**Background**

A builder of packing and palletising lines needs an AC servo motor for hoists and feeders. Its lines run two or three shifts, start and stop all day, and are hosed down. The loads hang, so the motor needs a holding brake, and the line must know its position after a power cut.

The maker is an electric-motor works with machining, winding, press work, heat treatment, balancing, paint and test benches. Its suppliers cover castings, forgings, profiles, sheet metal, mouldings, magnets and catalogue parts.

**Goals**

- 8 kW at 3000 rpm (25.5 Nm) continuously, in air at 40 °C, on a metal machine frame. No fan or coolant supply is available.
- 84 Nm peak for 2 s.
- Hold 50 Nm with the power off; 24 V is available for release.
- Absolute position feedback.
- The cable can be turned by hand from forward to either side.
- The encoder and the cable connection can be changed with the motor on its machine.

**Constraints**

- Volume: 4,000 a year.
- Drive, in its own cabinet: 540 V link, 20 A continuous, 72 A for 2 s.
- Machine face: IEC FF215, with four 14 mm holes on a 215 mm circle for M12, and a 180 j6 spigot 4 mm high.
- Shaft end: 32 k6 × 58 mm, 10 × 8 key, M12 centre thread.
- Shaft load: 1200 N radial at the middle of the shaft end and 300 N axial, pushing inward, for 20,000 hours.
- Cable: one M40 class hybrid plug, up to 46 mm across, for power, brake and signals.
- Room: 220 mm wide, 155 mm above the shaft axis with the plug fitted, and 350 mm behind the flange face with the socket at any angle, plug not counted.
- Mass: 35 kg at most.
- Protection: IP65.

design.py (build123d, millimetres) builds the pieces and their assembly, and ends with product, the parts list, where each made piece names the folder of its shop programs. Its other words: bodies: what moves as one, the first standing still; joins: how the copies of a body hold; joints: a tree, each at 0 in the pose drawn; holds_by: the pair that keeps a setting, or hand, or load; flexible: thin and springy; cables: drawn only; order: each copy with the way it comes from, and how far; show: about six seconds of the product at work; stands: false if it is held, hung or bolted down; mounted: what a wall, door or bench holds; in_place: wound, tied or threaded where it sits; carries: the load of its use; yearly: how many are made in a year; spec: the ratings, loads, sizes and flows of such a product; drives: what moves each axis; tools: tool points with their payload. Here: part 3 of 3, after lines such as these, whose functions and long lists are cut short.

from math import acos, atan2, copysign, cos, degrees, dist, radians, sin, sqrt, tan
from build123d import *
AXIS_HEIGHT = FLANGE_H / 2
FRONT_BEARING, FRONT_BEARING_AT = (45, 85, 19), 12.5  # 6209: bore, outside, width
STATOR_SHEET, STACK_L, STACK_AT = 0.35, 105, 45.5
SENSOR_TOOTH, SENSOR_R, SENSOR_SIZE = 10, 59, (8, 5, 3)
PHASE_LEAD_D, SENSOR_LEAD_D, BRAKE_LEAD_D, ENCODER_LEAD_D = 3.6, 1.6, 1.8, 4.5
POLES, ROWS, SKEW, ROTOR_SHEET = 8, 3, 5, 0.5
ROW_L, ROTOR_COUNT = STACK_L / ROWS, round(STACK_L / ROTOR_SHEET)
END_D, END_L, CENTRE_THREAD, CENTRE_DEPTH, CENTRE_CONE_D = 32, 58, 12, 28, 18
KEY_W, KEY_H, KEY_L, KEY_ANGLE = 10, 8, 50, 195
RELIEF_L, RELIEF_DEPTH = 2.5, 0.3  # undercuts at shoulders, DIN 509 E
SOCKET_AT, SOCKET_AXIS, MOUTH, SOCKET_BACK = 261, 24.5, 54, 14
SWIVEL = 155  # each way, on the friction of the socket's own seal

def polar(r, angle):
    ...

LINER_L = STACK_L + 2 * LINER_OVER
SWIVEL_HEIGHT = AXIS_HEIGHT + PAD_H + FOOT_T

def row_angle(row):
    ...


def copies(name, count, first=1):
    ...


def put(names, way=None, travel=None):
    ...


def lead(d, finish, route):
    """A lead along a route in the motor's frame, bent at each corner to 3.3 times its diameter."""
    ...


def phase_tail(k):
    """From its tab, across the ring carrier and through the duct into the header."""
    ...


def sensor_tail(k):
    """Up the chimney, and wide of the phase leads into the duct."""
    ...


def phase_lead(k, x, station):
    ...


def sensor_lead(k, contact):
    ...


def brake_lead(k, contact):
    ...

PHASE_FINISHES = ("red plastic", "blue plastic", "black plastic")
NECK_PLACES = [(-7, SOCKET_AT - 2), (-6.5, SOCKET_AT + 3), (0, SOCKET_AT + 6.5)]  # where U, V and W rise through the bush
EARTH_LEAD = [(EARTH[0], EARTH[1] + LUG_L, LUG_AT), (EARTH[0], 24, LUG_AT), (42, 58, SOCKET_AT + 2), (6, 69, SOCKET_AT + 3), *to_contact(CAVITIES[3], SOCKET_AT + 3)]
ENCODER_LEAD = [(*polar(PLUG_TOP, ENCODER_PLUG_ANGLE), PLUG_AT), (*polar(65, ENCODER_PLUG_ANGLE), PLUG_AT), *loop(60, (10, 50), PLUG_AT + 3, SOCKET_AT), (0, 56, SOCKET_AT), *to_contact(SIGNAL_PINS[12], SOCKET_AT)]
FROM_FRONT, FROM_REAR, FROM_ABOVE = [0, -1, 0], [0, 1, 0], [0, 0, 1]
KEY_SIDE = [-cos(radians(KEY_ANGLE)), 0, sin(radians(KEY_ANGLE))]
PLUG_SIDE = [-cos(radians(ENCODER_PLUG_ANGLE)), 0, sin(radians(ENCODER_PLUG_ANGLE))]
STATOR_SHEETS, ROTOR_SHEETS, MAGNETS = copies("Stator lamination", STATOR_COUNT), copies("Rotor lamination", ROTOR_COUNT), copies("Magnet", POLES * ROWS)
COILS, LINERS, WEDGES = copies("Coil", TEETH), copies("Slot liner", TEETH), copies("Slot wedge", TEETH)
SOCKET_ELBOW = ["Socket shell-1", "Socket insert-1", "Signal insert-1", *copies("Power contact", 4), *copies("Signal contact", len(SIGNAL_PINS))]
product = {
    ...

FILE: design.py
    "joins": [
        # Screws and nuts go in with thread locker (M8 at 10 Nm, the rear shield's M6 at 6 Nm, the brake's at 4 Nm), which is not listed
        # Stator: a stack bonded by its varnish, shrunk into the housing; the impregnating resin bonds every part of the winding, of which the main pairs are listed
        *[[a, b, "glue"] for a, b in zip(STATOR_SHEETS, STATOR_SHEETS[1:])],
        *[[sheet, "Housing-1", "press"] for sheet in STATOR_SHEETS[:1 - round(RELIEF_L / STATOR_SHEET)]],  # the first sheet on the undercut's slope is still gripped
        ["End cap-1", STATOR_SHEETS[0], "glue"],
        ["End cap-2", STATOR_SHEETS[-1], "glue"],
        ["End cap-2", "Ring carrier-1", "glue"],
        *[[coil, other, "glue"] for others in (LINERS, WEDGES) for coil, other in zip(COILS, others)],
        *[[coil, cap, "glue"] for coil in COILS for cap in copies("End cap", 2)],
        ["Winding sensor-1", COILS[SENSOR_TOOTH], "glue"],
        ["Star ring-1", "Ring carrier-1", "glue"],
        *[[f"Ring insulator-{k}", f"Phase ring-{min(k, 3)}", "glue"] for k in (1, 2, 3, 4)],
        *[[part, "Lead duct-1", "glue"] for part in ("Ring carrier-1", "Power header-1", "Sensor header-1")],
        *[[coil, "Star ring-1", "solder"] for coil in COILS],
        *[[coil, f"Phase ring-{(k + 1) % 3 + 1}", "solder"] for k, coil in enumerate(COILS)],
        # Rotor: one bonded core in three skewed rows, shrunk on the shaft; each magnet is bonded to all sheets of its row, and the middle one is listed
        *[[a, b, "glue"] for a, b in zip(ROTOR_SHEETS, ROTOR_SHEETS[1:])],
        *[[sheet, "Shaft-1", "press"] for sheet in ROTOR_SHEETS],
        *[[magnet, ROTOR_SHEETS[(2 * (k // POLES) + 1) * ROTOR_COUNT // (2 * ROWS)], "glue"] for k, magnet in enumerate(MAGNETS)],
        *[[magnet, "Bandage-1", "glue"] for magnet in MAGNETS],
        *[[f"Rotor end plate-{k}", "Bandage-1", "glue"] for k in (1, 2)],
        *[[f"Rotor end plate-{k}", f"Bandage ring-{k}", "press"] for k in (1, 2)],
        *[[part, "Shaft-1", "press"] for part in ("Front bearing inner-1", "Rear bearing inner-1", "Brake armature-1", "Key-1", "Brake key-1")],
        ["Circlip-1", "Shaft-1", "snap"],
        ["Shaft seal-1", "Front shield-1", "press"],
        *[[pin, "Housing-1", "press"] for pin in copies("Dowel", 2)],
        # Each plug is pushed in and latches; the latches are not drawn
        *[[f"{name} plug-1", socket, "press"] for name, socket in (("Power", "Power header-1"), ("Sensor", "Sensor header-1"), ("Brake", "Brake body-1"), ("Encoder", "Encoder body-1"))],
        ["Socket bush-1", "Rear shield-1", "press"],
        *[[label, "Housing-1", "glue"] for label in ("Warning label-1", "Notice label-1", "Test label-1", "Rating plate-1")],  # the notice lies across the seam, on the rear shield too
    ],
    "joints": [
        {"name": "shaft", "type": "hinge", "on": "frame", "moves": "rotor", "at": [0, FRONT_BEARING_AT + FRONT_BEARING[2] / 2, AXIS_HEIGHT], "axis": FROM_FRONT},
        {"name": "swivel", "type": "hinge", "on": "frame", "moves": "elbow", "at": [0, SOCKET_AT, SWIVEL_HEIGHT], "axis": FROM_ABOVE, "range": [-SWIVEL, SWIVEL], "holds_by": ["Socket foot-1", "Socket shell-1"]},
    ],
    "drives": [{"joint": "shaft", "by": ["Coil-1", "Magnet-1"], "rated": 25.5, "peak": 84, "speed": 18000, "brake": True}],
    "tools": [{"on": "Shaft-1", "at": [0, -END_L / 2, AXIS_HEIGHT], "payload_kg": 120}],
    # All rails come from the drive in its cabinet, which limits the current and whose stop circuit removes the torque and drops the brake; the leads end in the socket.
    #   U, V, W: inverter on a 540 V link, 17.5 A rated, 64 A peak for 2 s; 4 mm2 from power contacts 1, 2, 3 to the power plug, from its header to the phase rings, through the coils to the star ring
    #   Earth: 4 mm2 from power contact 4 to its own screw in the rear shield
    #   Brake: the drive's brake output with varistor, 24 V, 1.05 A; 2 x 0.75 mm2 from signal contacts 10 and 11 to the brake plug
    #   Encoder: the drive's feedback input, 7 to 12 V, 0.1 A; four screened pairs from eight signal contacts to the keyed plug, drawn as one cable to one contact
    #   Winding sensor: the drive's PT1000 input, 2 mA; 2 x 0.25 mm2 from signal contacts 7 and 8 to the sensor plug, and from its header, apart from the phases, to the sensor
    # The socket's leads are fine-stranded, and lie in free loops round the encoder, which take up its swivel and let it be lifted
    "cables": [
        *[lead(PHASE_LEAD_D, finish, phase_tail(k)) for k, finish in enumerate(PHASE_FINISHES)],
        *[lead(SENSOR_LEAD_D, "white plastic", sensor_tail(k)) for k in (0, 1)],
        *[lead(PHASE_LEAD_D, finish, phase_lead(k, *NECK_PLACES[k])) for k, finish in enumerate(PHASE_FINISHES)],
        lead(PHASE_LEAD_D, "#7fb52a plastic", EARTH_LEAD),
        lead(BRAKE_LEAD_D, "red plastic", brake_lead(0, 10)),
        lead(BRAKE_LEAD_D, "black plastic", brake_lead(1, 9)),
        lead(ENCODER_LEAD_D, "grey plastic", ENCODER_LEAD),
        *[lead(SENSOR_LEAD_D, "white plastic", sensor_lead(k, 6 + k)) for k in (0, 1)],
    ],
    # The stator gets its leads and headers on the bench, and the rear shield slides over the duct. The socket comes wired too: its plugs and lug drop
    # through the bush one by one, and are pushed home from the open rear.
    "order": [
        put("Housing-1"),
        {"group": "stator", "steps": [
            put(STATOR_SHEETS[0]),
            *[put(sheet, FROM_REAR, 5) for sheet in STATOR_SHEETS[1:]],
            put(LINERS, FROM_REAR, STACK_L + 10),
            put("End cap-1", FROM_FRONT, 20),
            put("End cap-2", FROM_REAR, 20),
            {"put": COILS, "in_place": "wound"},
            put(WEDGES, FROM_REAR, LINER_L + 25),
            put("Winding sensor-1", FROM_REAR, 30),
            put("Ring carrier-1", FROM_REAR, 30),
            put("Star ring-1", FROM_REAR, 30),
            *[put(f"{name}-{k}", FROM_REAR, 30) for k in (1, 2, 3) for name in ("Ring insulator", "Phase ring")],
            put("Ring insulator-4", FROM_REAR, 30),
            put("Lead duct-1", FROM_REAR, 15),
            put(["Power header-1", "Sensor header-1"], FROM_REAR, 15)]},
        put("@stator", FROM_FRONT, 240),
        put("Dowel-1", FROM_FRONT, 20),
        put("Dowel-2", FROM_REAR, 20),
        put("Rear O-ring-1", FROM_REAR, 20),
        {"group": "rotor", "steps": [
            put("Shaft-1"),
            put("Rotor end plate-1", FROM_REAR, 250),
            {"group": "core", "steps": [put(ROTOR_SHEETS[0]), *[put(sheet, FROM_REAR, 5) for sheet in ROTOR_SHEETS[1:]]]},
            put("@core", FROM_REAR, 240),
            *[put(magnet, [-polar(1, a)[0], 0, polar(1, a)[1]], 15) for k, magnet in enumerate(MAGNETS) for a in [KEY_ANGLE + row_angle(k // POLES) + 360 / POLES * k]],
            put("Rotor end plate-2", FROM_REAR, 130),
            put(copies("Tie rod", 4), FROM_REAR, 140),
            put(copies("Tie nut", 4), FROM_FRONT, 20),
            put(copies("Tie nut", 4, 5), FROM_REAR, 20),
            {"put": ["Bandage-1"], "in_place": "wound"},
            put("Bandage ring-1", FROM_FRONT, 110),
            put("Bandage ring-2", FROM_REAR, 130),
            put(["Front bearing inner-1", "Front bearing outer-1"], FROM_FRONT, 100),
            put("Brake key-1", KEY_SIDE, 20),
            put(["Brake body-1", "Brake armature-1"], FROM_REAR, 90),
            put("Bearing shim-1", FROM_REAR, 40),
            put(["Rear bearing inner-1", "Rear bearing outer-1"], FROM_REAR, 40),
            put("Circlip-1", FROM_REAR, 25)]},
        put("@rotor", FROM_REAR, 310),
        put("Rear shield-1", FROM_REAR, 100),
        put(copies("Rear screw", 4), FROM_REAR, 140),
        put(copies("Brake screw", 4), FROM_REAR, 80),
        {"group": "front", "steps": [put("Front shield-1"), put("Shaft seal-1", FROM_REAR, 35), put("Wave spring-1", FROM_REAR, 30), put("Bearing O-ring-1", FROM_REAR, 15), put("Front O-ring-1", FROM_REAR, 15)]},
        put("@front", FROM_FRONT, 100),
        put(copies("Front screw", 4), FROM_FRONT, 50),
        put(["Encoder body-1", "Encoder shaft-1", "Encoder board-1"], FROM_REAR, 50),
        put("Encoder screw-1", FROM_REAR, 45),
        put(copies("Coupling screw", 3), FROM_REAR, 50),
        put("Socket bush-1", FROM_ABOVE, 15),
        put("Socket O-ring-1", FROM_ABOVE, 10),
        put(["Socket foot-1", *SOCKET_ELBOW], FROM_ABOVE, 30),
        put(copies("Button screw", 4), FROM_ABOVE, 60),
        put("Earth lug-1", FROM_REAR, 50),
        put("Earth washer-1", FROM_REAR, 50),
        put("Earth screw-1", FROM_REAR, 60),
        put(["Power plug-1", "Sensor plug-1", "Brake plug-1"], FROM_REAR, 75),
        {"put": ["Encoder plug-1"], "path": [[8 * v for v in PLUG_SIDE], [0, 45, 0]]},
        {"group": "cover", "steps": [put("Rear cover-1"), put("Rear O-ring-2", FROM_FRONT, 15)]},
        put("@cover", FROM_REAR, 20),
        put(copies("Cover screw", 4), FROM_REAR, 50),
        {"put": ["Notice label-1"], "path": [[0, 0, 3], [0, -40, 0], [0, 0, 20]]},
        put(["Warning label-1", "Test label-1"], FROM_ABOVE, 10),
        put("Rating plate-1", [1, 0, 0], 10),
        put("Key-1", KEY_SIDE, 20),
    ],
    "show": [
        {"move": {"shaft": 90}, "seconds": 0.8},
        {"move": {"shaft": 180}, "seconds": 0.8},
        {"move": {"shaft": -90}, "seconds": 1.2},
        {"move": {"shaft": 990}, "seconds": 2.2, "steady": True},
        {"move": {"shaft": 1080}, "seconds": 1},
    ],
    "carries": [{"on": ["Shaft-1"], "newtons": 1200}],
    "stands": False,
    "mounted": ["Front shield-1"],
    "spec": {
        "grams": 31000,
        "volts": 400, "watts": 8000, "ip": 65,
        "mates": [["Front shield-1", "PCD 215"], ["Shaft-1", "M12"]],
        "loads": [{"on": "Shaft-1", "newtons": 1200, "way": [0, 0, -1], "at": [0, -END_L / 2, AXIS_HEIGHT]}, {"on": "Shaft-1", "newtons": 300, "way": FROM_REAR, "at": [0, -END_L, AXIS_HEIGHT]},
                  {"joint": "shaft", "newton_metres": 84}],
    },
}
